Bands and small studios that record on four-track tape need an audio mixer that one person can run from a table. It takes six microphones or line sources. Each gets treble, bass, level and left-right placing, and goes to any one or more of four mixes. The user must see at a glance which routes are on and where the levels stand, and must move several levels together with one hand.

Connections:
- six microphones on 6.35 mm phone plugs
- on phono plugs (3.2 mm pin, 8.3 mm shell): six line inputs, six cue outputs, four mix inputs, four main and four auxiliary outputs, and a send and return for an outside effect in each mix. A mix must pass when no effect is connected.

It stands in dry, dusty rooms at 10 to 35 °C. A repairer must be able to change one channel's electronics without soldering.

The maker has machining, welding, sheet-metal, woodworking, plastics, painting and electronics shops, and buys castings, extrusions, springs, turned parts, rubber, glass and catalogue components.

| Target | Value |
|---|---|
| Yearly volume | 3,000 |
| Width × depth × height, without cords | at most 380 × 410 × 120 mm |
| Mass | at most 7 kg |
| Four neighbouring channel levels, outside to outside | at most 140 mm |
| Finger room between any two knobs | at least 12 mm |
| Hand leaning on the control face | 50 N, no lasting dent |
| Greatest microphone gain | at least 55 dB |
| Microphone signal to noise, 0.75 mV from 200 ohms | at least 65 dB(A) |
| Faded-out channel, at 10 kHz | at least 60 dB down |
| Mains | 120 V, earthed, at most 10 W |
| Factory cost | at most 250 dollars |

## Design

**What one hand and one table allow**

I measure x across from the centre line, y down into the case from the front of the faceplate, and z from the front end of the sides to the rear.

Levels that are read at a glance and moved together call for faders. Rotary levels would be shorter, but one hand cannot ride four of them. With a 12.5 mm fader cap, four levels in 140 mm allow a channel pitch of up to (140 − 12.5) / 3 = 42.5 mm. A 16 mm knob with 12 mm of finger room needs at least 28 mm. I take 36 mm, so four caps span 3 × 36 + 12.5 = 120.5 mm. Knob rows are at least 30 mm apart, which leaves 14 mm between skirts.

Fader travel is 65 mm. A 100 mm fader would add 35 mm to a 371 mm depth, use nearly all of the 410 mm, and cost more.

Placing a sound between two mixes needs two routes on at once. A rotary route selector gives only one, so each channel has four buttons that latch separately. A button stands 7 mm proud when off and 4 mm when on, which shows the routing.

**Two plates, 6.2 mm apart**

If the faceplate carried the controls, 28 screw heads would show. A zinc-plated steel frame carries them instead: a control plate with two side walls, folded from 1.2 mm sheet. The faceplate is a separate 2 mm steel sheet on 6.2 mm hexagon spacers. The gap takes the nuts, the screw heads and the button stroke. At the full 4 mm press a button's foot is still 1.2 mm from the control plate.

The faceplate also rests on ledges of the front and rear rails. Four spacers take its corner screws, and six more carry a leaning hand. The weak places are the 25 mm strips between columns of button windows. The one at x = −72 lies about midway between spacers 115 mm apart. If it takes all 50 N, the moment is 50 × 115 / 4 = 1,440 N·mm. In 1.2 mm sheet, like the frame's, the section modulus would be 25 × 1.2² / 6 = 6 mm³ and the stress about 240 MPa. Soft sheet can yield from about 140 MPa. The faceplate is therefore 2 mm thick, where the sum gives 1,440 / (25 × 2² / 6) = 86 MPa, at the price of about 0.6 kg. The other strips have no spacers in line and may see more. A palm covers two or more strips, but one without spacers, alone over the 300 mm between the rails, would see 50 × 300 / 4 / 16.7 = 225 MPa. The spacers also stand on the 1.2 mm control plate, which gives. Both plates must be worked out together, with more spacers or a stiffer control plate if they yield, and then tested.

**A case without large tools**

A moulded housing of this size needs large moulds, which 3,000 a year and the cost aim do not favour. Folded steel needs none and also screens the circuits. The frame, rear panel and cover are turret-punched and folded. The faceplate is laser cut, and the same machine engraves its scales. M3 threads are drawn and tapped collars, which give 2.4 mm of thread in 1.2 mm sheet.

The rails are hollow 6063 aluminium extrusions, powder coated. One section gives the ledge, the visible edge and a 3.5 mm back wall for tapping screws. The rear rail also has a groove that holds the rear panel's top edge.

The sides are 12 mm plywood, routed and varnished, each held by two M6 screws in clinch nuts. They cover the cut edges of the sheets.

**Thirty-two phono jacks on a low rear panel**

In one row, even at 14 mm pitch, 32 jacks would take 448 mm. They go in three rows on the rear panel, with the microphone jacks in a fourth row below. The panel is about 80 mm high, which the height limit allows. Jacks on the control face would put cords among the hands.

The phono jacks are bought in pairs. Each pair is screwed to the panel, which takes the plug forces, and soldered to one bus board behind.

Where no effect is connected, a removable link joins send and return. Switched jacks would do this unseen, but a tarnished switch contact cannot be reached from outside, while a link can be pulled and wiped. The link is a U of 3.2 mm nickel-plated brass wire with a PVC grip moulded round it.

**One board to a channel**

A single large board parallel to the faceplate would need fewer plugs, but one fault would mean taking out all six channels. I use six boards of 45.6 × 173 mm, set edgewise. Each carries its selector, three pots and switch bank, and connects by three plugs: fader, microphone and loom.

The mixes are sensitive summing points, so signals from ahead of the fader must stay away from them. In each loom the line and cue leads are separate foil-screened cores. The bus tracks must keep clear of those signals on the boards.

An input transformer in each channel would lower the microphone noise. Six of them would weigh on the cost aim, so the microphones feed the first amplifiers without one. To win the missing 4 dB of signal to noise, each channel board needs a low-noise transistor stage at its microphone input. It costs a few parts, and its noise has to be worked out and measured.

**Mains in the master field**

Transformer, fuse and mains switch sit on the right, behind the master section. One regulated 24 V rail feeds every board, which saves a second regulator. At 5 W, the roughly 0.1 m² top face alone, at 10 W/m²K, would run about 5 K above the room. The case therefore needs no vents, which also lets less dust in, though the 0.5 mm gaps round the buttons have no felt. The regulator's loss is estimated at up to 1.9 W; on a 25 K/W heat sink that is a rise of 48 K. In a 35 °C room the chip then reaches about 100 °C, under its limit of 125 °C.

The cord's earth core has its own stud on the frame. Painted panels must be masked to leave bare lands under their fixings, which the model doesn't show yet.

**Knobs, buttons and caps that push on**

There are 24 knobs, 24 bus buttons and seven fader caps in each mixer, so moulds pay. All are ABS and push on without screws. A sprung tongue in the knob presses on the shaft's flat. Buttons and fader caps grip with small crush ribs on slit walls. Coloured caps set the source, tone and pan knobs apart.

Two felt strips meet behind each fader slot, and the lever parts them.

**Order of assembly**

1. Fit standoffs, earth stud, spacers, side nuts and rails to the frame.
2. Fit faders, mains switch with its splash guard, supply board, transformer and fuse holder.
3. Put in the soldered channel boards from below; fit nuts and screws from the front.
4. Screw the jacks to the rear panel, solder the bus board to them with the panel as jig, and slide the panel into its groove.
5. Fit the cord, solder the mains lugs through the open bottom and plug in the looms.
6. Push on the buttons, fit the faceplate with its felt, then knobs and fader caps.
7. Close the cover; add feet, sides and links.

**Check against the brief**

The model that follows still lacks the low-noise stages. They, the spill test and the other open points below hold up its release.

| Target | Verdict |
|---|---|
| Connections | met: 6 phone and 32 phono jacks; links close the effect points |
| Routes and levels seen at a glance | met: buttons stand 3 mm lower when on; fader caps point to scales |
| Width × depth × height | met: 342 over the cup washers × 371 over the links × 108 mm from feet to knob caps |
| Mass | to be weighed: about 6.6 kg as drawn |
| Four levels | met: 120.5 mm |
| Finger room between knobs | met: 14 mm at the closest |
| 50 N on the face | not shown: 86 MPa if one strip between two spacers takes it all, against a yield from about 140 MPa; up to 225 MPa in one without spacers in line, so both plates must be worked out, then tested |
| Microphone gain | to be tested: estimated 62 dB |
| Signal to noise | missed: estimated 61 dB(A) |
| Faded-out channel | to be tested: estimated 70 dB down |
| Mains | met for 120 V and earth; power to be measured: estimated 5 W of the 10 W allowed, with the boards' currents still to be added up |
| Channel change without soldering | met, but 24 knobs, seven fader caps and that channel's four buttons must come off first |
| Dry, dusty rooms, 10 to 35 °C | to be tested: felt and a closed case, about 5 K of rise |
| 3,000 a year, 250 dollars | not costed, which must be done before release; folded sheet, one supply rail and no input transformers serve it |

Weak spots that stay open:
- Push-on grips will loosen somewhat as the ABS creeps, and sharp corners in their seats may yield slightly. The grip that remains must be worked out and pull-tested.
- Channel 6's board is only about 33 mm from the transformer core, so its hum must be measured.
- The regulator's heat sink is at 24 V and relies on bare laminate around it, so the layout must keep tracks clear.
- A finger on a link can touch the signal wire; the grip must be closed over it.
- Nothing is sealed against spilt drinks, except at the mains switch. The buyer must be asked whether that will do.

Near the mains I don't accept a leak. A drink that runs in round the power button would reach the mains switch through the 8 mm hole for its plunger. The splash guard is a 0.5 mm rubber washer, stuck over that hole on the control plate, which closes round the plunger. A spill test must still prove it, and show that the switch springs back freely.

design.py (build123d, millimetres) builds the pieces and their assembly, and ends with product, the parts list, where each made piece names the folder of its shop programs. Its other words: bodies: what moves as one, the first standing still; joins: how the copies of a body hold; joints: a tree, each at 0 in the pose drawn; holds_by: the pair that keeps a setting, or hand, or load; cables: drawn only; order: each copy with the way it comes from, and how far; show: about six seconds of the product at work; comes_out: pulls right out; bends: pressed aside as the other moves; yearly: how many are made in a year; spec: the ratings, loads, sizes and flows of such a product. Part 1 of 2:

FILE: design.py
from math import cos, radians, sin, tan

from build123d import *


# Case
INNER = 156  # half the width between the sides
SIDE_T, SIDE_W, SIDE_L, SIDE_Y, SIDE_BEVEL = 12, 90, 360, -5, 1
SIDE_SCREWS = [(50, 52.5), (50, 286.5)]  # y, z
CUP_D, CUP_H, SIDE_HEAD_D = 15, 3, 11.3
SIDE_SCREW_L, SIDE_HEAD_H, SIDE_NUT_HOLE = 25, 3.3, 8.7  # M6, into clinch nuts
GAP = 0.5  # between cut edges
PANEL_HALF = INNER - GAP
SHEET, BEND_R = 1.2, 1.2  # all folded panels
FACE_T = 2  # the faceplate, which bears a leaning hand
M3_CLEAR, M6_CLEAR, CLINCH_HOLE = 3.4, 6.6, 4.2
M3_WIDE = 4  # holes that take up the scatter of folded parts
COLLAR_H, LOCK_T = 1.2, 0.5  # drawn and tapped M3 collars; toothed washers, drawn as plain rings
PCB = 1.6

# Frame, rear panel and cover
SPACER_L, SPACER_FLATS, SPACER_STUD, SPACER_DEPTH = 6.2, 5.5, 6, 4  # M3 hexagon spacers, screwed in from the front
PLATE_Y = FACE_T + SPACER_L
PLATE_BACK = PLATE_Y + SHEET  # the controls seat here
FRAME_Y, FRAME_Z = 81.8, (5.2, 350.5)  # outside of the lips and of the end tabs
WALL_Z = (FRAME_Z[0] + 3, FRAME_Z[1] - 3)
LIP, LIP_X, TAB_Y = 13, INNER - 8.2, (22, 68)
TAB_SCREWS = [(s * LIP_X, y) for s in (-1, 1) for y in (30, 60)]
LIP_SCREWS = [(s * LIP_X, z) for s in (-1, 1) for z in (30, 178, 326)]
REAR_TOP, REAR_Y = FRAME_Z[1] + SHEET, 1.5
REAR_FLANGE_HALF, REAR_SHOULDER, COVER_Y = INNER - LIP - 2, FRAME_Y - 3, PLATE_Y + 2 * GAP
BEND_RELIEF = 1.5  # beside the rear panel's flange
FLANGE_SCREWS = [(x, REAR_TOP - 8.2) for x in (-60, 60)]
FEET = [(x, z) for x in (-125, 125) for z in (40, 316)]

# Rails: corners of the sections as y, z, radius; a ledge on each carries the faceplate, a groove in the rear one holds the rear panel
RAIL_Y, FRONT_RAIL_Z, REAR_RAIL_Z = -2, (0.5, 32), (338.5, 353.5)
RAIL_WALL, RAIL_BACK, LEDGE, TAPPING_PILOT = 2.5, 3.5, 4, 2.3
RAIL_SCREW_X, FRONT_SCREW_Z, REAR_SCREW_Z = (-95, 15, 125), 18, 343.5  # clear of the jack strips
RAIL_LIP_Y, RAIL_LIP_Z = 5, REAR_TOP + 0.4  # with room for paint and powder
LEDGE_BACK = FACE_T + RAIL_WALL
FRONT_RAIL = [(RAIL_Y, FRONT_RAIL_Z[0], 2), (PLATE_Y, FRONT_RAIL_Z[0], 0.5), (PLATE_Y, FRONT_RAIL_Z[1], 0.5), (LEDGE_BACK, FRONT_RAIL_Z[1], 0.5),
              (LEDGE_BACK, FRONT_RAIL_Z[1] + LEDGE, 0.5), (FACE_T, FRONT_RAIL_Z[1] + LEDGE, 0.5), (FACE_T, FRONT_RAIL_Z[1], 0.2), (RAIL_Y, FRONT_RAIL_Z[1], 2.5)]
REAR_RAIL = [(RAIL_Y, REAR_RAIL_Z[0], 1), (FACE_T, REAR_RAIL_Z[0], 0.2), (FACE_T, REAR_RAIL_Z[0] - LEDGE, 0.5), (LEDGE_BACK, REAR_RAIL_Z[0] - LEDGE, 0.5),
             (LEDGE_BACK, REAR_RAIL_Z[0], 0.5), (PLATE_Y, REAR_RAIL_Z[0], 0.5), (PLATE_Y, FRAME_Z[1], 0.5), (REAR_Y - GAP, FRAME_Z[1], 0.4),
             (REAR_Y - GAP, RAIL_LIP_Z, 0.4), (RAIL_LIP_Y, RAIL_LIP_Z, 0.6), (RAIL_LIP_Y, REAR_RAIL_Z[1], 0.6), (RAIL_Y, REAR_RAIL_Z[1], 1)]

# Faceplate layout, as x, z
FACE_Z = (FRONT_RAIL_Z[1] + GAP, REAR_RAIL_Z[0] - GAP)
FACE_SCREWS = [(x, z) for x in (-149, 149) for z in (46.5, 328.5)]
FACE_POSTS = FACE_SCREWS + [(s * x, z) for s in (-1, 1) for x, z in ((72, 135), (72, 250), (149, 187))]  # six more bear a leaning hand
CHANNEL_PITCH, MASTER_X = 36, 106
COLUMNS = [-126 + CHANNEL_PITCH * i for i in range(6)]
INPUT_Z, TREBLE_Z, BASS_Z, PAN_Z = 300, 270, 240, 160
POT_ROWS = (TREBLE_Z, BASS_Z, PAN_Z)
ROTARIES = [(x, z) for z in (INPUT_Z, *POT_ROWS) for x in COLUMNS]
BANK_Z, BUTTON_PITCH = 198, 10.5
BANK_ROWS = [BUTTON_PITCH * (1.5 - i) for i in range(4)]
BUTTONS = [(x, BANK_Z + row) for row in BANK_ROWS for x in COLUMNS]
FADER_Z, FADER_TRAVEL, SLOT_L, SLOT_W = 94, 65, 73, 2.5
FADERS = [(x, FADER_Z) for x in (*COLUMNS, MASTER_X)]
POWER, LAMP = (MASTER_X, 269), (MASTER_X, INPUT_Z)
SHAFT_HOLE, POWER_HOLE, LAMP_HOLE, BUTTON_PLAY = 8, 14, 5.8, 1
TICK_L, TICK_W, TICK_X, MARK_DEPTH, SCALE_STEPS, DOT, DOT_R = 11, 0.6, 8, 0.3, 10, 0.9, 11
POT_SWING, SELECTOR_STEP = 150, 30
PUSH_LATCH, PUSH_TRAVEL = 3, 4  # a push switch is pressed home and comes back to its latch
TICKS = [(x + s * TICK_X, z + FADER_TRAVEL * (i / SCALE_STEPS - 0.5)) for x, z in FADERS for s in (-1, 1) for i in range(SCALE_STEPS + 1)]
DOTS = [(x + DOT_R * sin(radians(a)), INPUT_Z + DOT_R * cos(radians(a))) for x in COLUMNS for a in (-SELECTOR_STEP, 0, SELECTOR_STEP)]

# Settings: knobs in degrees clockwise, row by row; latched buttons; faders in mm above zero
KNOB_SET = [0, -30, -30, -30, -30, -30, 35, 0, 0, 0, 0, 0, 10, 0, 10, 0, 0, 0, 10, -135, 15, -105, -150, 35]
BUTTON_SET = [PUSH_LATCH * (i in (8, 16, 21)) for i in range(len(BUTTONS))]
FADER_SET = [0, 0, 0, 0, 0, 0, 57]

# Knobs, buttons and caps
DRAFT, SEAT_DRAFT = 1, 0.5
SEAT_PLAY, PINCH, LEAD_IN, LEAD_L = 0.05, 0.1, 0.6, 0.8  # push-on seats are free but for ribs or a pad on springy walls, which stand PINCH into what they grip
CRUSH_W, CRUSH_CREST, CRUSH_H, CRUSH_RAMP = 0.4, 0.15, 0.3, 25  # section and nose of the ribs
KNOB_Y, KNOB_H, SKIRT_D, SKIRT_H, BARREL_D, KNOB_TOP_D = -1, 16.5, 16, 2, 13, 12.2
FLUTES, FLUTE_R, FLUTE_DEPTH = 12, 1.5, 0.5
KNOB_MOUTH_D, KNOB_FLOOR, VEE_ANGLE = 9.4, 2, 55
TONGUE_W, TONGUE_R, TONGUE_Z, TONGUE_PINCH = 4.4, 3.6, (1.8, 7), 0.15  # the knob's spring, from tip to root
PAD_W, PAD_Z, PAD_WINDOW, SHUT_DRAFT = 1.2, 3.9, 1.4, 3  # its pad ends at PAD_Z, under a window; draft where steel shuts on steel
CAP_D, CAP_T, INDEX_W, INDEX_L, GROOVE_W, GROOVE_DEPTH = 12, 1.5, 1, 1.9, 0.5, 0.25
SPIGOT_D, SPIGOT_L, SPIGOT_WALL, SPIGOT_SLIT = 8, 4, 1.2, 1  # a cap's spigot is slit into four fingers
SPIGOT_SEAT, SPIGOT_FREE = 7.9, 2.2  # only their tips bear, below the knob's wider mouth
BUTTON_W, BUTTON_H, BUTTON_L, BUTTON_Y, RIBS, RIB_PITCH, RIB_DEPTH = 10, 6, 10, 3, 7, 1.1, 0.1
POWER_D, POWER_BASE_D, POWER_L, POWER_STEP, POWER_Y = 11, 13, 16, 8, 3
SLIDER_W, SLIDER_L, SLIDER_H, SLIDER_Y, SLIDER_RIM = 12.5, 23, 14.5, -2, 1
SLIDER_LEDGE, SLIDER_TAPER, SCOOP_R, SCOOP_DEPTH, LINE_W = 0.4, 3, 12, 3, 0.8
MOULD_WALL, BOSS_WALL, BOSS_L, POWER_CORE_D, POWER_WALL = 1.5, 2, 9, 9.4, 1.2
BUTTON_SLIT, POWER_SLIT, SLIDER_SLIT = (7.6, 0, 4.5), (8.4, 0, 9), (10, 0.8, 5)  # width, mouth and root of the slits that let the seats spring
FELT_W, FELT_L, FELT_T = 7, 84, 1  # two strips meet edge to edge behind each slot

# Bought controls; depths run back from the control plate
AXIS_H = 6.5  # shafts and plungers above the channel board
BUSH_D, BUSH_L, BUSH_PITCH, BUSH_HOLE = 7, 7, 0.75, 7.2  # M7 x 0.75 pot bush
SHAFT_D, SHAFT_FLAT, SHAFT_L, FLAT_L = 6, 4.5, 20, 12  # 6 mm D-shaft
KNOB_SEAT = KNOB_Y - (PLATE_BACK - SHAFT_L)
PIN, PIN_HOLE, PIN_OUT = 0.6, 1, 3
POT_BODY, SELECTOR_BODY, BANK_BODY = (9.5, 7), (11, 13), (42, 22)  # length, depth
POT_PINS = [(5, 2.5 * i) for i in (-1, 0, 1)]  # depth, place along the row
SELECTOR_PINS = [(depth, 2.5 * (i - 1.5)) for depth in (5, 10) for i in range(4)]
BANK_PINS = [(depth, row) for row in BANK_ROWS for depth in (9, 13, 17)]
PLUNGER, PLUNGER_L, POWER_PLUNGER_L, PLUNGER_IN = 3.3, 14, 20, 8  # 3.3 mm square plunger of push switches
BANK_EARS, BANK_WINDOW, POWER_EARS, EAR_T = 49, (8, 37), 20, 3
LEVER_W, LEVER_T, LEVER_L = 5, 1.2, 20
FADER_EARS, FADER_L, FADER_DEPTH = 85, 92, 10
LUG_W, LUG_T, LUG_L, LUG_PITCH, LUG_Z = 2, 0.5, 4, 3, 34
CONTROL_SCREWS = ([(x, BANK_Z + s * BANK_EARS / 2) for x in COLUMNS for s in (-1, 1)] + [(x, z + s * FADER_EARS / 2) for x, z in FADERS for s in (-1, 1)]
                  + [(POWER[0] + s * POWER_EARS / 2, POWER[1]) for s in (-1, 1)])

# Rear panel layout, as x, y
JACK_PITCH, LINK_SPAN, JACK_TOP = 27.5, 14, 360.5
JACK_X = [-136 + JACK_PITCH * i for i in range(10)]
LINE_ROW, LINK_ROW = 18, 33  # six line inputs and four outputs; six cue outputs, then send and return of each bus
AUX_ROW, LINK_EAR = 49, 6.5  # four bus inputs and four auxiliary outputs; the screw of a link's jacks stands behind them
STRIPS = [(x + JACK_PITCH / 2, y) for y, jacks in ((LINE_ROW, 10), (LINK_ROW, 6), (AUX_ROW, 8)) for x in JACK_X[:jacks:2]]  # two jacks each
LINKS = [(x + LINK_SPAN / 2, LINK_ROW) for x in JACK_X[6:]]
JACK_PAIRS = [(*at, JACK_PITCH) for at in STRIPS] + [(*at, LINK_SPAN) for at in LINKS]
JACKS = [(x + s * span / 2, y) for x, y, span in JACK_PAIRS for s in (-1, 1)]
JACK_SCREWS = STRIPS + [(x, y + LINK_EAR) for x, y in LINKS]
PHONO_SHELL, PHONO_PIN, PHONO_HOLE = 8.3, 3.2, 10  # phono (RCA) standard
STRIP_W, STRIP_H, STRIP_COLLAR, SHELL_PIN = 11, 10, 9.8, 4  # insulating body and collars; a shell's pin stands inboard of its jack
MIC_JACKS = [(x + 4, 66) for x in COLUMNS]
PHONE_BORE, PHONE_BUSH, PHONE_HOLE, PHONE_DEPTH, PHONE_LUGS = 6.35, 9, 9.3, 28, (-4, 4)  # 6.35 mm phone plug, M9 x 0.75 bush
CORD, CORD_D = (90, 62), 6.3
CORD_HOLE, CORD_FLATS = 12.7, 11.7  # double-D hole of a strain-relief bushing
GRIP = 0.1  # bought contacts and holders spring open by so much
LINK_L, LINK_T, LINK_H, LINK_BAR, LINK_TAPER, WINDOW_W, WINDOW_H = 20, 5, 10.5, 4, 0.4, 13, 6.5
LINK_PIN_L, LINK_TIP, LINK_BEND, LINK_WEB = 9, 0.6, 4, 1.2

# Boards: corners, and the middles of the headers that the looms plug into
HEADER_PITCH, HEADER_AXIS = 2, 2.4  # JST PH; a side-entry plug lies so high above its board
BUS_Z = FRAME_Z[1] - STRIP_H  # the bus board hangs under the jack strips, parts downward
BUS_BOARD = ((-142, -54), (138, -14))  # x, -y
BUS_HEADER_Y, MASTER_HEADER_X, FEED_HEADER_X = 41, 77, 131  # between two rows of jacks
BUS_HEADER_X = [x - AXIS_H + HEADER_AXIS for x in COLUMNS]
CHANNEL_BOARD = ((PLATE_BACK + 1, 147), (56, 320))  # y, z
CHANNEL_HEADER_Y, FADER_HEADER_Z, LOOM_HEADER_Z, MIC_HEADER_Z = 49.5, 154, 270, 304  # their mouths face the cover
SUPPLY, SUPPLY_SIZE, SUPPLY_SCREW_GRID = (MASTER_X, 171), (64, 48), (55, 39)
SUPPLY_STANDOFF = 8
SUPPLY_Y = PLATE_Y + SUPPLY_STANDOFF
SUPPLY_SCREWS = [(sx * SUPPLY_SCREW_GRID[0] / 2, sy * SUPPLY_SCREW_GRID[1] / 2) for sx in (-1, 1) for sy in (-1, 1)]
SUPPLY_POSTS = [(SUPPLY[0] - u, SUPPLY[1] + v) for u, v in SUPPLY_SCREWS]
AC_HEADER, DC_HEADER, LAMP_PADS = (15, 19), (-26, -6), [(28, -8), (28, -12)]
REGULATOR, LEG_PITCH, TAB_FRONT, TAB_BACK, TAB_TOP, SINK_T = (-14, 7), 2.54, 1.85, 3.15, 19.5, 0.6  # TO-220 package, from its row of pins
REGULATOR_PADS = [(REGULATOR[0] + LEG_PITCH * i, REGULATOR[1]) for i in (-1, 0, 1)]
SINK_W, SINK_DEPTH = 14.5, 12.7  # the heat sink's outline on the board
SINK_PAD = (REGULATOR[0], REGULATOR[1] + TAB_BACK + SINK_T / 2)
CLIP_X, CLIP_Y, PLATE_CLIP_Z, WALL_CLIP_Z = 66, 30, (155, 285), (205, 310)  # clips keep the low-voltage wires off the mains parts

# Mains parts on the control plate, as x, z
TRANSFORMER, TRANSFORMER_EARS, TRANSFORMER_FOOT = (MASTER_X, 224), 60, 0.8  # EI-48 frame
COIL_LUG_X, COIL_LUG_Z, COIL_H = 8, 15, 34
FUSE, FUSE_BASE, FUSE_AXIS, FUSE_LUG = (132, 308), 3, 9, 14  # 5 x 20 fuse
POWER_DEPTH, POWER_LUGS = 26, [(x, z) for x in (-4, 4) for z in (4, -4)]
EARTH, EARTH_D, TAG_T, TAG_L = (82, 318), 4, 0.8, 12
LAMP_Y, HOLDER_HOLE = 6, 6.5
GUARD_D, GUARD_T, GUARD_HOLE = 13, 0.5, 3  # splash guard; its square hole is smaller than the mains switch's plunger
MAINS_SCREWS = [(TRANSFORMER[0] + s * TRANSFORMER_EARS / 2, TRANSFORMER[1]) for s in (-1, 1)] + [FUSE]
PLUG_AT, PLUG_L, PLUG_H = (-20, 190), 30, 22

UP = (Align.CENTER, Align.CENTER, Align.MIN)
DOWN = (Align.CENTER, Align.CENTER, Align.MAX)


def facing(y):
    """A plane at depth y that looks toward the operator; its axes are x and z."""
    return Plane.XZ.offset(-y)


def bent_section(*corners):
    """Section of a bent sheet from its outer corners, given counterclockwise."""
    with BuildSketch() as section:
        with BuildLine():
            FilletPolyline(*corners, radius=BEND_R + SHEET)
            offset(amount=SHEET, side=Side.LEFT)
        make_face()
    return section.sketch


def rounded_section(corners):
    with BuildSketch() as section:
        Polygon(*[c[:2] for c in corners], align=None)
        for u, v, r in corners:
            if r:
                fillet(section.vertices().sort_by_distance((u, v, 0))[0], r)
    return section.sketch


def collar():
    """Wall of a drawn M3 collar, standing on the sheet."""
    with BuildPart() as part:
        Cylinder((3 + SHEET) / 2, COLLAR_H, align=UP)
    return part.part


def cord_hole():
    with BuildSketch() as section:
        Circle(CORD_HOLE / 2)
        Rectangle(CORD_HOLE, CORD_FLATS, mode=Mode.INTERSECT)
    return section.sketch


def seat_rib(face, mouth, end, pinch=PINCH, width=CRUSH_W, crest=CRUSH_CREST):
    """Rib on the -y wall of a seat; it presses on a face at y = -face, and runs along the pull from its nose to the floor or to a window"""
    foot, nose = pinch - face - CRUSH_H, mouth + LEAD_L
    with BuildPart() as part:
        with BuildSketch(Plane.XY.offset(nose)):
            Polygon((-width / 2, foot), (width / 2, foot), (crest / 2, pinch - face), (-crest / 2, pinch - face), align=None)
        extrude(amount=end - nose)
        split(bisect_by=Plane((0, foot, nose), z_dir=(0, -1, tan(radians(CRUSH_RAMP)))))
    return part.part


def sprung_seat(width, thickness, depth, slit, mouth, root):
    """Room for a plunger or a lever: a slit between two springy walls, which funnels into a closed pocket"""
    x, y, slope = width / 2 + SEAT_PLAY, thickness / 2 + SEAT_PLAY, tan(radians(SEAT_DRAFT))
    with BuildPart() as room:
        with BuildSketch(Plane.XZ):
            Polygon((0, mouth), (slit / 2, mouth), (slit / 2 - slope * root, root - LEAD_L), (x + slope * (depth - root), root + LEAD_L), (x, depth), (0, depth), align=None)
        extrude(amount=-y - LEAD_IN)
        with BuildSketch(Plane.YZ):
            Polygon((0, mouth), (y + LEAD_IN, mouth), (y + slope * (depth - mouth), mouth + LEAD_L), (y, depth), (0, depth), align=None)
        extrude(amount=slit / 2, mode=Mode.INTERSECT)
        mirror(about=Plane.YZ)
        mirror(about=Plane.XZ)
        with PolarLocations(0, 2):
            add(seat_rib(thickness / 2, mouth, depth), mode=Mode.SUBTRACT)
    return room.part


def rail_hollow(z0, z1):
    """Corners of the void in a rail"""
    y0, y1 = RAIL_Y + RAIL_WALL, PLATE_Y - RAIL_BACK
    return [(y0, z0 + RAIL_WALL, 1), (y1, z0 + RAIL_WALL, 1), (y1, z1 - RAIL_WALL, 1), (y0, z1 - RAIL_WALL, 1)]


FRONT_HOLLOW, REAR_HOLLOW = rail_hollow(*FRONT_RAIL_Z), rail_hollow(REAR_RAIL_Z[0], FRAME_Z[1])


# ---------------------------------------------------------------- case
def make_side():
    """The same piece serves left and right."""
    with BuildPart() as part:
        with BuildSketch():
            Rectangle(SIDE_W, SIDE_L, align=Align.MIN)
            chamfer(vertices(), SIDE_BEVEL)
        extrude(amount=SIDE_T)
        chamfer(edges().filter_by(Plane.XY), SIDE_BEVEL)
        with Locations(*[(y - SIDE_Y, z, SIDE_T) for y, z in SIDE_SCREWS]):
            Hole(M6_CLEAR / 2)
    return part.part


FACE_HOLES = [(ROTARIES, SHAFT_HOLE), (FACE_SCREWS, M3_CLEAR), ([POWER], POWER_HOLE), ([LAMP], LAMP_HOLE)]
BUTTON_HOLE = (BUTTON_W + BUTTON_PLAY, BUTTON_H + BUTTON_PLAY, 0.6)


def make_faceplate():
    with BuildPart() as part:
        with Locations((0, sum(FACE_Z) / 2)):
            Box(2 * PANEL_HALF, FACE_Z[1] - FACE_Z[0], FACE_T, align=DOWN)
        with BuildSketch():
            for places, d in FACE_HOLES:
                with Locations(*places):
                    Circle(d / 2)
            with Locations(*BUTTONS):
                RectangleRounded(*BUTTON_HOLE)
            with Locations(*FADERS):
                SlotOverall(SLOT_L, SLOT_W, rotation=90)
        extrude(amount=-FACE_T, mode=Mode.SUBTRACT)
        with Locations(*TICKS):  # fader scales
            Box(TICK_L, TICK_W, MARK_DEPTH, align=DOWN, mode=Mode.SUBTRACT)
        with Locations(*DOTS):  # selector positions
            Cylinder(DOT / 2, MARK_DEPTH, align=DOWN, mode=Mode.SUBTRACT)
    return part.part


PLATE_HOLES = [(ROTARIES, BUSH_HOLE), ([POWER], BANK_WINDOW[0]), ([LAMP], HOLDER_HOLE), ([EARTH], EARTH_D),
               (CONTROL_SCREWS + [(x, z) for x in RAIL_SCREW_X for z in (FRONT_SCREW_Z, REAR_SCREW_Z)], M3_CLEAR),
               (SUPPLY_POSTS, CLINCH_HOLE)]

def make_frame():
    """Control plate with side walls, lips for the cover and tabs for the end panels"""
    with BuildPart() as part:
        with BuildSketch(Plane.XY.offset(WALL_Z[0])):
            add(bent_section((LIP - INNER, FRAME_Y), (-INNER, FRAME_Y), (-INNER, PLATE_Y), (INNER, PLATE_Y), (INNER, FRAME_Y), (INNER - LIP, FRAME_Y)))
        extrude(amount=WALL_Z[1] - WALL_Z[0])
        with BuildSketch(facing(TAB_Y[0])):
            add(bent_section((INNER - LIP, FRAME_Z[0]), (INNER, FRAME_Z[0]), (INNER, FRAME_Z[1]), (INNER - LIP, FRAME_Z[1])))
            mirror(about=Plane.YZ)
        extrude(amount=TAB_Y[0] - TAB_Y[1])
        with BuildSketch(facing(PLATE_Y)):
            for places, d in PLATE_HOLES:
                with Locations(*places):
                    Circle(d / 2)
            with Locations(*[(x, BANK_Z) for x in COLUMNS]):
                RectangleRounded(*BANK_WINDOW, 1)
            with Locations(*FADERS):
                SlotOverall(SLOT_L, SLOT_W, rotation=90)
        extrude(amount=-SHEET, mode=Mode.SUBTRACT)
        with BuildSketch(Plane.YZ), Locations(*SIDE_SCREWS):
            Circle(SIDE_NUT_HOLE / 2)
        extrude(amount=INNER, both=True, mode=Mode.SUBTRACT)
        tabs = [Plane((x, y, z), z_dir=(0, 0, up)) for z, up in ((FRAME_Z[0] + SHEET, 1), (FRAME_Z[1] - SHEET, -1)) for x, y in TAB_SCREWS]
        flats = [Plane((x, y, z), z_dir=(0, -1, 0)) for y, places in ((FRAME_Y - SHEET, LIP_SCREWS), (PLATE_Y, MAINS_SCREWS)) for x, z in places]
        posts = [Plane((x, PLATE_BACK, z), z_dir=(0, 1, 0)) for x, z in FACE_POSTS]
        with Locations(*tabs, *flats, *posts):
            add(collar())
            Cylinder(1.5, 4 * SHEET, mode=Mode.SUBTRACT)
    return part.part


REAR_HOLES = [(JACKS, PHONO_HOLE), (MIC_JACKS, PHONE_HOLE), (JACK_SCREWS, M3_CLEAR), (TAB_SCREWS, M3_WIDE)]

def make_rear_panel():
    """Its front edge slides into the rear rail's groove, its flange takes the cover"""
    with BuildPart() as part:
        with BuildSketch(Plane.YZ):
            add(bent_section((FRAME_Y, REAR_TOP - LIP), (FRAME_Y, REAR_TOP), (REAR_Y, REAR_TOP)))
        extrude(amount=REAR_FLANGE_HALF, both=True)
        with Locations((0, REAR_Y, FRAME_Z[1])):
            Box(2 * PANEL_HALF, REAR_SHOULDER - REAR_Y, SHEET, align=(Align.CENTER, Align.MIN, Align.MIN))
        with Locations((PANEL_HALF, FRAME_Y, REAR_TOP), (-REAR_FLANGE_HALF - BEND_RELIEF, FRAME_Y, REAR_TOP)):  # ears that close the corners
            Box(PANEL_HALF - REAR_FLANGE_HALF - BEND_RELIEF, FRAME_Y - REAR_SHOULDER, SHEET, align=Align.MAX)
        with BuildSketch(Plane.XY.offset(REAR_TOP)):
            for places, d in REAR_HOLES:
                with Locations(*places):
                    Circle(d / 2)
            with Locations(CORD):
                add(cord_hole())
        extrude(amount=-SHEET, mode=Mode.SUBTRACT)
        with Locations(*[Plane((x, FRAME_Y - SHEET, z), z_dir=(0, -1, 0)) for x, z in FLANGE_SCREWS]):
            add(collar())
            Cylinder(1.5, 4 * SHEET, mode=Mode.SUBTRACT)
    return part.part


def make_cover():
    """Bottom and front wall in one"""
    with BuildPart() as part:
        with BuildSketch(Plane.YZ):
            add(bent_section((COVER_Y, FRAME_Z[0] - SHEET), (FRAME_Y + SHEET, FRAME_Z[0] - SHEET), (FRAME_Y + SHEET, FRAME_Z[1])))
        extrude(amount=PANEL_HALF, both=True)
        with BuildSketch(facing(FRAME_Y)), Locations(*LIP_SCREWS, *FLANGE_SCREWS):
            Circle(M3_WIDE / 2)
        extrude(amount=-SHEET, mode=Mode.SUBTRACT)
        with BuildSketch(Plane.XY.offset(FRAME_Z[0])), Locations(*TAB_SCREWS):
            Circle(M3_WIDE / 2)
        extrude(amount=-SHEET, mode=Mode.SUBTRACT)
    return part.part


def rail(outline, hollow, screw_z):
    with BuildPart() as part:
        with BuildSketch(Plane.YZ):
            add(rounded_section(outline))
            add(rounded_section(hollow), mode=Mode.SUBTRACT)
        extrude(amount=PANEL_HALF, both=True)
        with BuildSketch(facing(PLATE_Y)), Locations(*[(x, screw_z) for x in RAIL_SCREW_X]):
            Circle(TAPPING_PILOT / 2)
        extrude(amount=RAIL_BACK, mode=Mode.SUBTRACT)
    return part.part


def make_front_rail():
    return rail(FRONT_RAIL, FRONT_HOLLOW, FRONT_SCREW_Z)


def make_rear_rail():
    return rail(REAR_RAIL, REAR_HOLLOW, REAR_SCREW_Z)


def make_dust_strip():
    """A felt lip, stuck along its outer margin; a pair parts round the fader's lever and closes behind it"""
    with BuildPart() as part:
        with BuildSketch():
            RectangleRounded(FELT_W, FELT_L, 1)
        extrude(amount=FELT_T)
    return part.part


# ---------------------------------------------------------------- mouldings
def shaft_seat():
    """Room for the 6 mm D-shaft: a tongue on the flat presses it into a vee; the closed D above the tongue takes the torque"""
    flat, (tip, root) = SHAFT_FLAT - SHAFT_D / 2, TONGUE_Z
    r, y, draft = SHAFT_D / 2 + SEAT_PLAY, flat + SEAT_PLAY, KNOB_SEAT * tan(radians(SEAT_DRAFT))
    with BuildSketch() as tongue:
        Circle(TONGUE_R)
        Rectangle(TONGUE_W, 2 * TONGUE_R, mode=Mode.INTERSECT)
    with BuildPart() as room:
        with BuildSketch():
            Circle(r + draft)
            split(bisect_by=Plane.XZ.offset(y + draft), keep=Keep.BOTTOM)
        extrude(amount=KNOB_SEAT, taper=SEAT_DRAFT)
        with PolarLocations(SHAFT_D / 2, 2, 90 - VEE_ANGLE, 2 * VEE_ANGLE, endpoint=True):  # the vee's two lands
            Box(1, 1, KNOB_SEAT, align=(Align.MIN, Align.CENTER, Align.MIN), mode=Mode.SUBTRACT)
        Cone(KNOB_MOUTH_D / 2 + 0.1, KNOB_MOUTH_D / 2, tip, align=UP)
        with BuildSketch(Plane.XY.offset(tip)):  # lead-in
            Circle(r + LEAD_IN)
            split(bisect_by=Plane.XZ.offset(y + LEAD_IN), keep=Keep.BOTTOM)
        extrude(amount=LEAD_L, taper=45)
        with BuildSketch(Plane.XY.offset(tip)):  # slit round the tongue
            Circle(KNOB_MOUTH_D / 2)
            split(bisect_by=Plane.XZ.offset(flat - 0.5))
            add(tongue.sketch, mode=Mode.SUBTRACT)
        extrude(amount=root - tip, taper=SEAT_DRAFT)
        with BuildSketch(Plane.XY.offset(root)):  # cored on behind the D
            Circle(KNOB_MOUTH_D / 2 - 0.1)
            Circle(TONGUE_R + 0.1, mode=Mode.SUBTRACT)
            Rectangle(TONGUE_W - 1, KNOB_MOUTH_D, align=(Align.CENTER, Align.MAX), mode=Mode.INTERSECT)
        extrude(amount=KNOB_SEAT - root)
        add(seat_rib(flat, tip, PAD_Z, TONGUE_PINCH, PAD_W, PAD_W), mode=Mode.SUBTRACT)
    return room.part


def pad_window():
    """Window from the back of the tongue's pad up through the knob's floor, under the cap; it leaves the pad no undercut"""
    with BuildPart() as room:
        with BuildSketch(Plane.XY.offset(PAD_Z)), Locations((0, SHAFT_D / 2 - SHAFT_FLAT + TONGUE_PINCH - CRUSH_H)):
            Rectangle(PAD_WINDOW, PAD_WINDOW, align=(Align.CENTER, Align.MIN))
        extrude(amount=KNOB_SEAT + KNOB_FLOOR - PAD_Z, taper=-SHUT_DRAFT)
    return room.part


def make_knob():
    with BuildPart() as part:
        with BuildSketch(Plane.XZ):
            add(rounded_section([(0, 0, 0), (SKIRT_D / 2, 0, 0), (SKIRT_D / 2 - 0.1, SKIRT_H, 0.8), (BARREL_D / 2, SKIRT_H, 0), (KNOB_TOP_D / 2, KNOB_H, 0), (0, KNOB_H, 0)]))
        revolve(axis=Axis.Z)
        with BuildPart(mode=Mode.PRIVATE) as flute:
            for d, z in ((BARREL_D, SKIRT_H), (KNOB_TOP_D, KNOB_H)):
                with BuildSketch(Plane.XY.offset(z)), Locations((d / 2 + FLUTE_R - FLUTE_DEPTH, 0)):
                    Circle(FLUTE_R)
            loft(ruled=True)
        with PolarLocations(0, FLUTES, start_angle=180 / FLUTES):
            add(flute.part, mode=Mode.SUBTRACT)
        add(shaft_seat(), mode=Mode.SUBTRACT)
        add(pad_window(), mode=Mode.SUBTRACT)
        with Locations((0, 0, KNOB_H)):  # seat for the cap
            Cylinder(SPIGOT_SEAT / 2, KNOB_H - KNOB_SEAT - KNOB_FLOOR, align=DOWN, mode=Mode.SUBTRACT)
            Cone(SPIGOT_D / 2 + SEAT_PLAY, SPIGOT_D / 2 + 2 * SEAT_PLAY, SPIGOT_FREE, align=DOWN, mode=Mode.SUBTRACT)
        with Locations((0, CAP_D / 2 - INDEX_L / 2, KNOB_H)):  # index key, which shows through the cap
            Box(INDEX_W - 0.1, INDEX_L - 0.2, CAP_T - 0.1, align=UP)
    return part.part


def make_knob_cap():
    with BuildPart() as part:
        Cone(CAP_D / 2, CAP_D / 2 - 0.05, CAP_T, align=UP)
        fillet(edges().sort_by(Axis.Z)[-1], 0.5)
        Cylinder(SPIGOT_D / 2, SPIGOT_L, align=DOWN)
        chamfer(edges().sort_by(Axis.Z)[0], 0.3)
        Cone(SPIGOT_D / 2 - SPIGOT_WALL, SPIGOT_D / 2 - SPIGOT_WALL - 0.1, SPIGOT_L, align=DOWN, mode=Mode.SUBTRACT)
        with BuildSketch(), PolarLocations(0, 2, angular_range=180):
            Rectangle(CAP_D, SPIGOT_SLIT)
        extrude(amount=-SPIGOT_L, taper=-DRAFT, mode=Mode.SUBTRACT)
        with Locations((0, 0, CAP_T)):
            Box(GROOVE_W, CAP_D, GROOVE_DEPTH, align=DOWN, mode=Mode.SUBTRACT)
        with Locations((0, CAP_D / 2, 0)):
            Box(INDEX_W, 2 * INDEX_L, CAP_T, align=UP, mode=Mode.SUBTRACT)
    return part.part


def make_button():
    seat = BUTTON_Y - (PLATE_BACK - PLUNGER_L)
    with BuildPart() as part:
        with BuildSketch():
            RectangleRounded(BUTTON_W, BUTTON_H, 0.7)
        extrude(amount=BUTTON_L, taper=DRAFT)
        chamfer(edges().group_by(Axis.Z)[-1], 0.3)
        with BuildSketch(Plane.XZ), Locations((0, BUTTON_L)), GridLocations(RIB_PITCH, 0, RIBS, 1):
            Polygon((-RIB_PITCH / 2 + 0.05, 0), (0, -RIB_DEPTH), (RIB_PITCH / 2 - 0.05, 0), align=None)
        extrude(amount=BUTTON_H, both=True, mode=Mode.SUBTRACT)
        add(sprung_seat(PLUNGER, PLUNGER, seat, *BUTTON_SLIT), mode=Mode.SUBTRACT)
    return part.part


def make_power_button():
    seat = POWER_Y - (PLATE_BACK - POWER_PLUNGER_L)
    with BuildPart() as part:
        with BuildSketch(Plane.XZ):
            add(rounded_section([(0, 0, 0), (POWER_BASE_D / 2, 0, 0), (POWER_BASE_D / 2 - 0.15, POWER_STEP, 0.4), (POWER_D / 2 + 0.15, POWER_STEP, 0),
                                 (POWER_D / 2, POWER_L, 0.6), (0, POWER_L, 0)]))
        revolve(axis=Axis.Z)
        with BuildPart(mode=Mode.SUBTRACT):  # cored behind the seat's two walls
            Cone(POWER_CORE_D / 2, POWER_CORE_D / 2 - 0.1, POWER_SLIT[2], align=UP)
            with BuildSketch():
                Rectangle(POWER_BASE_D, PLUNGER + 2 * POWER_WALL)
            extrude(amount=POWER_SLIT[2], taper=-SEAT_DRAFT, mode=Mode.SUBTRACT)
        add(sprung_seat(PLUNGER, PLUNGER, seat, *POWER_SLIT), mode=Mode.SUBTRACT)
    return part.part


def make_fader_cap():
    seat, waist = SLIDER_Y - (PLATE_BACK - LEVER_L), SLIDER_H - SCOOP_DEPTH
    width, length = SLIDER_W - 2 * SLIDER_LEDGE, SLIDER_L - 2 * SLIDER_LEDGE
    scoop_axis = Location((0, 0, waist + SCOOP_R), (0, 90, 0))
    with BuildPart() as core:
        with BuildSketch():
            RectangleRounded(width - 2 * MOULD_WALL, length - 2 * MOULD_WALL, 1.2)
        extrude(amount=SLIDER_H - MOULD_WALL - 1, taper=SLIDER_TAPER)
        with Locations(scoop_axis):
            Cylinder(SCOOP_R + MOULD_WALL, SLIDER_W, mode=Mode.SUBTRACT)
    with BuildPart() as part:
        with BuildSketch():
            RectangleRounded(width, length, 1.6)
        extrude(amount=SLIDER_H, taper=SLIDER_TAPER)
        with Locations(scoop_axis):  # hollow for the finger
            Cylinder(SCOOP_R, SLIDER_W, mode=Mode.SUBTRACT)
        fillet(edges().filter_by(Axis.X).group_by(Axis.Z)[-1].sort_by(Axis.Y)[1:3], 1.2)
        fillet(edges().filter_by(Axis.X).group_by(Axis.Z)[-1].sort_by(Axis.Y)[0], 0.6)
        with BuildSketch():
            RectangleRounded(SLIDER_W, SLIDER_L, 2)
        extrude(amount=SLIDER_RIM, taper=SLIDER_TAPER)
        with BuildSketch(Plane.XZ):  # index line over top and flanks
            Rectangle(SLIDER_W + 1, SLIDER_H, align=(Align.CENTER, Align.MIN))
            Trapezoid(width - 2 * GROOVE_DEPTH, waist - GROOVE_DEPTH, 90 - SLIDER_TAPER, align=(Align.CENTER, Align.MIN), mode=Mode.SUBTRACT)
        extrude(amount=LINE_W / 2, both=True, mode=Mode.SUBTRACT)
        add(core.part, mode=Mode.SUBTRACT)
        with BuildSketch(Plane.XY.offset(waist - MOULD_WALL / 4)):  # slit boss for the lever
            RectangleRounded(LEVER_T + 2 * BOSS_WALL, BOSS_L, 0.5)
        extrude(amount=SLIDER_SLIT[1] - (waist - MOULD_WALL / 4), taper=DRAFT / 2)
        add(sprung_seat(LEVER_W, LEVER_T, seat, *SLIDER_SLIT), rotation=(0, 0, 90), mode=Mode.SUBTRACT)
    return part.part


def make_link_pin():
    """A U of 3.2 mm wire for two phono jacks; z = 0 at the jacks' mouths."""
    with BuildPart() as part:
        with BuildLine(Plane.XZ):
            FilletPolyline((-LINK_SPAN / 2, -LINK_PIN_L), (-LINK_SPAN / 2, WINDOW_H), (LINK_SPAN / 2, WINDOW_H), (LINK_SPAN / 2, -LINK_PIN_L), radius=LINK_BEND)
        with BuildSketch(Plane((-LINK_SPAN / 2, 0, -LINK_PIN_L))):
            Circle(PHONO_PIN / 2)
        sweep()
        chamfer(edges().group_by(Axis.Z)[0], LINK_TIP)
    return part.part


def make_link_grip():
    """Moulded round the pin, which shows in a finger hollow on each face."""
    with BuildPart() as part:
        with BuildSketch(Plane.XZ):
            add(rounded_section([(LINK_TAPER - LINK_L / 2, 0, 0.8), (LINK_L / 2 - LINK_TAPER, 0, 0.8), (LINK_L / 2, LINK_H - LINK_BAR, 3), (LINK_L / 2, LINK_H, 1.5),
                                 (-LINK_L / 2, LINK_H, 1.5), (-LINK_L / 2, LINK_H - LINK_BAR, 3)]))
        extrude(amount=LINK_T / 2, taper=2 * DRAFT)
        fillet(faces().sort_by(Axis.Y)[0].edges(), 0.6)
        with BuildSketch(Plane.XZ.offset(LINK_WEB / 2)), Locations((0, WINDOW_H)):  # a sill ties the hollow's floor to the grip
            RectangleRounded(WINDOW_W, WINDOW_H - LINK_WEB, 1, align=(Align.CENTER, Align.MAX))
        extrude(amount=LINK_T / 2, taper=-2 * DRAFT, mode=Mode.SUBTRACT)
        mirror(about=Plane.XZ)
        add(make_link_pin(), mode=Mode.SUBTRACT)
    return part.part


# ---------------------------------------------------------------- bare boards
def board(corners, pins, screws=()):
    (u0, v0), (u1, v1) = corners
    with BuildPart() as part:
        with BuildSketch():
            with Locations((u0, v0)):
                Rectangle(u1 - u0, v1 - v0, align=Align.MIN)
            for places, d in ((pins, PIN_HOLE), (screws, 3.2)):
                if places:
                    with Locations(*places):
                        Circle(d / 2, mode=Mode.SUBTRACT)
        extrude(amount=PCB)
    return part.part


def control_pads(pins, z):
    return [(PLATE_BACK + depth, z + along) for depth, along in pins]


def jack_pins(span):
    """Signal and shell of the left jack, shell and signal of the right one."""
    return [-span / 2, SHELL_PIN - span / 2, span / 2 - SHELL_PIN, span / 2]


def ways(count):
    """Places of a header's pins, from its middle."""
    return [HEADER_PITCH * (i - (count - 1) / 2) for i in range(count)]


JACK_PADS = [[(x + u, -y) for u in jack_pins(span)] for x, y, span in JACK_PAIRS]


def make_channel_board():
    """Preamplifier, tone, fader buffer, pan and routing of one channel"""
    pots = [pad for z in POT_ROWS for pad in control_pads(POT_PINS, z)]
    return board(CHANNEL_BOARD, pots + control_pads(SELECTOR_PINS, INPUT_Z) + control_pads(BANK_PINS, BANK_Z))


def make_bus_board():
    """Phono jacks, headers for the looms, four summing and output amplifiers"""
    return board(BUS_BOARD, [at for pads in JACK_PADS for at in pads])


SUPPLY_BOARD = [(s * SUPPLY_SIZE[0] / 2, s * SUPPLY_SIZE[1] / 2) for s in (-1, 1)]


def make_supply_board():
    """Rectifier, reservoir and 24 V regulator"""
    return board(SUPPLY_BOARD, LAMP_PADS + REGULATOR_PADS + [SINK_PAD], SUPPLY_SCREWS)

# ---------------------------------------------------------------- bought controls: seat at z = 0, shaft along +z
def control_case(body, pins):
    """A case that stands on the channel board, with its solder pins."""
    with BuildPart() as part:
        with Locations((-AXIS_H, 0, 0)):
            Box(AXIS_H + 4.8, *body, align=(Align.MIN, Align.CENTER, Align.MAX))
        with Locations(*[(-AXIS_H, along, -depth) for depth, along in pins]):
            Box(PIN_OUT, PIN, PIN, align=(Align.MAX, Align.CENTER, Align.CENTER))
    return part.part


def rotary_case(body, pins):
    with BuildPart() as part:
        add(control_case(body, pins))
        Cylinder(BUSH_D / 2, BUSH_L, align=UP)
        Cylinder(SHAFT_D / 2 + 0.03, BUSH_L, align=UP, mode=Mode.SUBTRACT)
    return part.part


def make_pot():
    return rotary_case(POT_BODY, POT_PINS)


def make_selector():
    return rotary_case(SELECTOR_BODY, SELECTOR_PINS)


def make_shaft():
    with BuildPart() as part:
        Cylinder(SHAFT_D / 2, SHAFT_L, align=UP)
        with Locations((0, SHAFT_D / 2 - SHAFT_FLAT, SHAFT_L)):
            Box(SHAFT_D, SHAFT_D, FLAT_L, align=(Align.CENTER, Align.MAX, Align.MAX), mode=Mode.SUBTRACT)
    return part.part


def make_switch_bank():
    with BuildPart() as part:
        add(control_case(BANK_BODY, BANK_PINS))
        Box(8, BANK_EARS + 7, EAR_T, align=DOWN)
        with GridLocations(0, BANK_EARS, 1, 2):
            Hole(1.5)
        with GridLocations(0, BUTTON_PITCH, 1, len(BANK_ROWS)):
            Box(PLUNGER + 0.1, PLUNGER + 0.1, PLUNGER_IN + PUSH_TRAVEL, align=DOWN, mode=Mode.SUBTRACT)
    return part.part


def make_plunger(length=PLUNGER_L):
    with BuildPart() as part:
        with Locations((0, 0, -PLUNGER_IN)):
            Box(PLUNGER, PLUNGER, PLUNGER_IN + length, align=UP)
    return part.part


def make_power_switch():
    with BuildPart() as part:
        Box(13, 14, POWER_DEPTH, align=DOWN)
        Box(POWER_EARS + 7, 10, EAR_T, align=DOWN)
        with GridLocations(POWER_EARS, 0, 2, 1):
            Hole(1.5)
        Box(PLUNGER + 0.1, PLUNGER + 0.1, PLUNGER_IN + PUSH_TRAVEL, align=DOWN, mode=Mode.SUBTRACT)
        with Locations(*[(x, z, -POWER_DEPTH) for x, z in POWER_LUGS]):
            Box(LUG_W, LUG_T, LUG_L, align=DOWN)
    return part.part


def fader_lugs(gangs):
    """Top and wiper of each track, then their common foot."""
    return [LUG_PITCH * (i - gangs) for i in range(2 * gangs + 1)]

def make_fader(gangs=1):
    with BuildPart() as part:
        Box(LUG_PITCH * (2 * gangs + 1) + 1, FADER_L, FADER_DEPTH, align=DOWN)
        with GridLocations(0, FADER_EARS, 1, 2):
            Hole(1.5, 6)
        Box(LEVER_T + 0.1, FADER_TRAVEL + LEVER_W, FADER_DEPTH - 2, align=DOWN, mode=Mode.SUBTRACT)
        with Locations(*[(x, LUG_Z, -FADER_DEPTH) for x in fader_lugs(gangs)]):
            Box(LUG_W, LUG_T, LUG_L, align=DOWN)
    return part.part


def make_lever():
    with BuildPart() as part:
        with Locations((0, 0, LEVER_L)):
            Box(LEVER_T, LEVER_W, LEVER_L + FADER_DEPTH - 2, align=DOWN)
    return part.part


# ---------------------------------------------------------------- bought connectors and mains parts
def make_jack_strip(span, ear=0):
    """Two phono jacks in an insulating body that is screwed to the panel at z = 0; body and shells are drawn as one"""
    height = JACK_TOP - FRAME_Z[1]
    with BuildPart() as part:
        with BuildSketch():
            Rectangle(span + STRIP_W, STRIP_W)
            with Locations((0, ear)):
                Circle(3)
                Circle(TAPPING_PILOT / 2, mode=Mode.SUBTRACT)
        extrude(amount=-STRIP_H)
        with GridLocations(span, 0, 2, 1):
            Cylinder(STRIP_COLLAR / 2, SHEET, align=UP)
            Cylinder(PHONO_SHELL / 2, height, align=UP)
        fillet(edges().group_by(Axis.Z)[-1], 1)
        with BuildSketch(Plane.XY.offset(height)):
            with GridLocations(span, 0, 2, 1):
                Circle(PHONO_PIN / 2 + GRIP)
            Rectangle(span + STRIP_W, PHONO_PIN - GRIP, mode=Mode.INTERSECT)
        extrude(amount=-12, mode=Mode.SUBTRACT)
        with Locations(*[(x, 0, -STRIP_H) for x in jack_pins(span)]):
            Box(PIN, PIN, PIN_OUT, align=DOWN)
    return part.part


def make_phone_jack():
    with BuildPart() as part:
        Box(16, 16, PHONE_DEPTH, align=DOWN)
        Cylinder(PHONE_BUSH / 2, 5, align=UP)
        Hole(PHONE_BORE / 2)
        with Locations(*[(x, -6, -PHONE_DEPTH) for x in PHONE_LUGS]):
            Box(LUG_W, LUG_T, LUG_L, align=DOWN)
    return part.part


def make_transformer():
    with BuildPart() as part:
        Box(TRANSFORMER_EARS + 10, 22, TRANSFORMER_FOOT, align=UP)
        with GridLocations(TRANSFORMER_EARS, 0, 2, 1):
            Hole(M3_CLEAR / 2)
        Box(50, 22, 42, align=UP)
        with Locations((0, 0, COIL_H)):
            Box(31, 40, 25, align=DOWN)
            with GridLocations(2 * COIL_LUG_X, 2 * COIL_LUG_Z, 2, 2):
                Box(LUG_W, LUG_T, LUG_L, align=UP)
    return part.part


def make_regulator():
    with BuildPart() as part:
        with Locations((0, TAB_BACK, 4)):
            Box(10, 4.4, 9, align=(Align.CENTER, Align.MAX, Align.MIN))
            Box(10, TAB_BACK - TAB_FRONT, TAB_TOP - 4, align=(Align.CENTER, Align.MAX, Align.MIN))
        with Locations((0, 0, 4)), GridLocations(LEG_PITCH, 0, 3, 1):
            Box(PIN, PIN, 4 + PIN_OUT, align=DOWN)
    return part.part


def make_heat_sink():
    """A channel that stands on the board; its sprung finger clips over the regulator's tab."""
    with BuildPart() as part:
        with Locations((0, TAB_BACK, 0)):
            Box(SINK_W, SINK_DEPTH, TAB_TOP + SINK_T, align=(Align.CENTER, Align.MIN, Align.MIN))
            Box(PIN, SINK_T, PIN_OUT, align=(Align.CENTER, Align.MIN, Align.MAX))
        with Locations((0, TAB_BACK + SINK_T, 0)):
            Box(SINK_W - 2 * SINK_T, SINK_DEPTH, TAB_TOP + SINK_T, align=(Align.CENTER, Align.MIN, Align.MIN), mode=Mode.SUBTRACT)
        with Locations((0, TAB_BACK, TAB_TOP + SINK_T)):
            Box(6, TAB_BACK - TAB_FRONT, SINK_T, align=(Align.CENTER, Align.MAX, Align.MAX))
        with Locations((0, TAB_FRONT + GRIP / 2, TAB_TOP + SINK_T)):
            Box(6, SINK_T, 6, align=(Align.CENTER, Align.MAX, Align.MAX))
    return part.part


def make_fuse_holder():
    with BuildPart() as part:
        Box(10, 2 * FUSE_LUG + 2, FUSE_BASE, align=UP)
        Hole(M3_CLEAR / 2)
        with GridLocations(0, 15, 1, 2):
            Box(6.4, 4, FUSE_AXIS + 1, align=UP)
        with Locations((0, 0, FUSE_AXIS)):
            Cylinder(2.6, 20, rotation=(90, 0, 0), mode=Mode.SUBTRACT)
        with Locations((0, 0, FUSE_BASE)), GridLocations(0, 2 * FUSE_LUG, 1, 2):
            Box(LUG_W, LUG_T, LUG_L, align=UP)
    return part.part


def make_fuse():
    with BuildPart() as part:
        Cylinder(2.4, 20, rotation=(90, 0, 0))
        with GridLocations(0, 15, 1, 2):
            Cylinder(2.6, 5, rotation=(90, 0, 0))
    return part.part


def make_earth_tag():
    with BuildPart() as part:
        Cylinder(4, TAG_T, align=UP)
        Box(4, TAG_L, TAG_T, align=(Align.CENTER, Align.MAX, Align.MIN))
        Hole(EARTH_D / 2 + 0.15)
    return part.part


def make_lamp():
    with BuildPart() as part:
        Cylinder(2.5, 8.6, align=UP)
        fillet(edges().sort_by(Axis.Z)[-1], 2.4)
        Cylinder(2.9, 1, align=UP)
        with GridLocations(2.5, 0, 2, 1):
            Box(0.5, 0.5, 4, align=DOWN)
    return part.part


def make_lamp_holder():
    with BuildPart() as part:
        Cylinder(4, PLATE_Y - LAMP_Y + 1.5, align=UP)
        Cylinder(HOLDER_HOLE / 2, SHEET, align=DOWN)
        with Locations((0, 0, -SHEET)):
            Cone(HOLDER_HOLE / 2 - 0.2, HOLDER_HOLE / 2 + 0.3, 0.7, align=DOWN)
        with Locations((0, 0, PLATE_Y - LAMP_Y + 1.5)):
            CounterBoreHole(2, 2.9 - GRIP / 2, 1.5)
    return part.part


def make_splash_guard():
    """A rubber washer, stuck to the control plate; it closes round the mains switch's plunger"""
    with BuildPart() as part:
        Cylinder(GUARD_D / 2, GUARD_T, align=UP)
        Box(GUARD_HOLE, GUARD_HOLE, GUARD_T, align=UP, mode=Mode.SUBTRACT)
    return part.part


def make_cord_bushing():
    with BuildPart() as part:
        Cylinder(CORD_HOLE / 2 + 1.5, 3, align=UP)
        extrude(cord_hole(), -7)
        with Locations((0, 0, -SHEET)):
            Cone(CORD_FLATS / 2, CORD_HOLE / 2 + 0.4, 3, align=DOWN)
        Hole(CORD_D / 2)
    return part.part


def make_cable_clip():
    with BuildPart() as part:
        Box(12, 12, 1, align=UP)
        Box(10, 5, 8, align=UP)
        with Locations((0, 0, 1)):
            Box(8, 5, 6, align=UP, mode=Mode.SUBTRACT)
    return part.part


def make_mains_plug():
    """NEMA 5-15P, blades toward -x"""
    with BuildPart() as part:
        Box(PLUG_L, 24, PLUG_H, align=(Align.MAX, Align.CENTER, Align.MIN))
        fillet(edges().filter_by(Axis.X), 4)
        with Locations((-PLUG_L, 0, 6)), GridLocations(0, 12.7, 1, 2):
            Box(16, 1.5, 6.35, align=(Align.MAX, Align.CENTER, Align.CENTER))
        with Locations(Plane((-PLUG_L, 0, 17.9), z_dir=(-1, 0, 0))):
            Cylinder(2.4, 20, align=UP)
    return part.part


# ---------------------------------------------------------------- fasteners
def cross_recess(size):
    with BuildPart() as part:
        with BuildSketch():
            Rectangle(size, size / 4)
            Rectangle(size / 4, size)
        extrude(amount=-size / 2)
        Cone(size / 6, size / 2, size / 2, align=DOWN, mode=Mode.INTERSECT)
    return part.part


def make_pan_screw(d=3, length=6, head=5.6):
    with BuildPart() as part:
        Cylinder(head / 2, 2.4, align=UP)
        fillet(edges().sort_by(Axis.Z)[-1], 1.2)
        Cylinder(d / 2, length, align=DOWN)
        with Locations((0, 0, 2.4)):
            add(cross_recess(3), mode=Mode.SUBTRACT)
    return part.part


def make_button_head_screw():
    with BuildPart() as part:
        Cylinder(5.7 / 2, 1.65, align=UP)
        fillet(edges().sort_by(Axis.Z)[-1], 1.4)
        Cylinder(1.5, 5, align=DOWN)
        with BuildSketch(Plane.XY.offset(1.65)):
            RegularPolygon(1, 6, major_radius=False)
        extrude(amount=-1.1, mode=Mode.SUBTRACT)
    return part.part


def make_side_screw():
    with BuildPart() as part:
        Cylinder(SIDE_HEAD_D / 2, SIDE_HEAD_H, align=DOWN)
        chamfer(edges().sort_by(Axis.Z)[0], SIDE_HEAD_D / 2 - 3)
        Cylinder(3, SIDE_SCREW_L, align=DOWN)
        add(cross_recess(6.8), mode=Mode.SUBTRACT)
    return part.part


def make_cup_washer():
    with BuildPart() as part:
        Cone(CUP_D / 2, CUP_D / 2 - 0.4, CUP_H, align=UP)
        fillet(edges().sort_by(Axis.Z)[-1], 0.7)
        with Locations((0, 0, CUP_H)):
            CounterSinkHole(3.2, 3 + SIDE_HEAD_H, counter_sink_angle=90)
    return part.part


def make_nut(d, flats, height):
    with BuildPart() as part:
        with BuildSketch():
            RegularPolygon(flats / 2, 6, major_radius=False)
            Circle(d / 2, mode=Mode.SUBTRACT)
        extrude(amount=height)
    return part.part


def make_lock_washer(bore, d):
    with BuildPart() as part:
        Cylinder(d / 2, LOCK_T, align=UP)
        Hole(bore / 2)
    return part.part


def make_clinch_nut():
    with BuildPart() as part:
        Cylinder(5.5, 4, align=UP)
        Cylinder(SIDE_NUT_HOLE / 2, 0.9, align=DOWN)
        Hole(3)
    return part.part


def make_standoff():
    with BuildPart() as part:
        Cylinder(CLINCH_HOLE / 2, SUPPLY_STANDOFF, align=UP)
        Hole(1.5)
    return part.part


def make_spacer():
    with BuildPart() as part:
        with BuildSketch():
            RegularPolygon(SPACER_FLATS / 2, 6, major_radius=False)
        extrude(amount=SPACER_L)
        Cylinder(1.5, SPACER_STUD, align=DOWN)
        with Locations((0, 0, SPACER_L)):
            Hole(1.5, SPACER_DEPTH)
    return part.part


def make_stud():
    with BuildPart() as part:
        Cylinder(EARTH_D / 2, 10, align=UP)
    return part.part


def make_foot():
    with BuildPart() as part:
        Cone(8.4, 10, 6, align=DOWN)
    return part.part


# ---------------------------------------------------------------- places
def front(x, z, y=PLATE_BACK, turn=0):
    """A piece whose z points at the operator, turned clockwise."""
    return Location((x, y, z), (90, 0, -turn))


def back(x, z, y=PLATE_BACK):
    return Location(Plane((x, y, z), x_dir=(-1, 0, 0), z_dir=(0, 1, 0)))


def under(x, y, z):
    return Location((x, y, z), (180, 0, 0))


def outside(s, y, z, x):
    return Location((s * x, y, z), (0, s * 90, 0))


def inside(s, y, z):
    return Location((s * (INNER - SHEET), y, z), (0, -s * 90, 90))


def edgewise(x, y=0):
    return Location(Plane.YZ.offset(x)) * Pos(y, 0)


if __name__ == "__main__":
    side, knob, cap, button, fader_cap, felt = make_side(), make_knob(), make_knob_cap(), make_button(), make_fader_cap(), make_dust_strip()
    channel_board, link_pin, link_grip = make_channel_board(), make_link_pin(), make_link_grip()
    pot, selector, shaft, bank, plunger, fader, lever = make_pot(), make_selector(), make_shaft(), make_switch_bank(), make_plunger(), make_fader(), make_lever()
    jack_strip, link_jacks, phone = make_jack_strip(JACK_PITCH), make_jack_strip(LINK_SPAN, LINK_EAR), make_phone_jack()
    face_screw, jack_screw = make_button_head_screw(), make_pan_screw(2.9, 9.5, 5.5)
    screw, rail_screw, side_screw, cup, foot = make_pan_screw(), make_pan_screw(2.9, 6.5, 5.5), make_side_screw(), make_cup_washer(), make_foot()
    pot_nut, jack_nut, standoff, spacer = make_nut(BUSH_D, 10, 2), make_nut(PHONE_BUSH, 12, 2), make_standoff(), make_spacer()
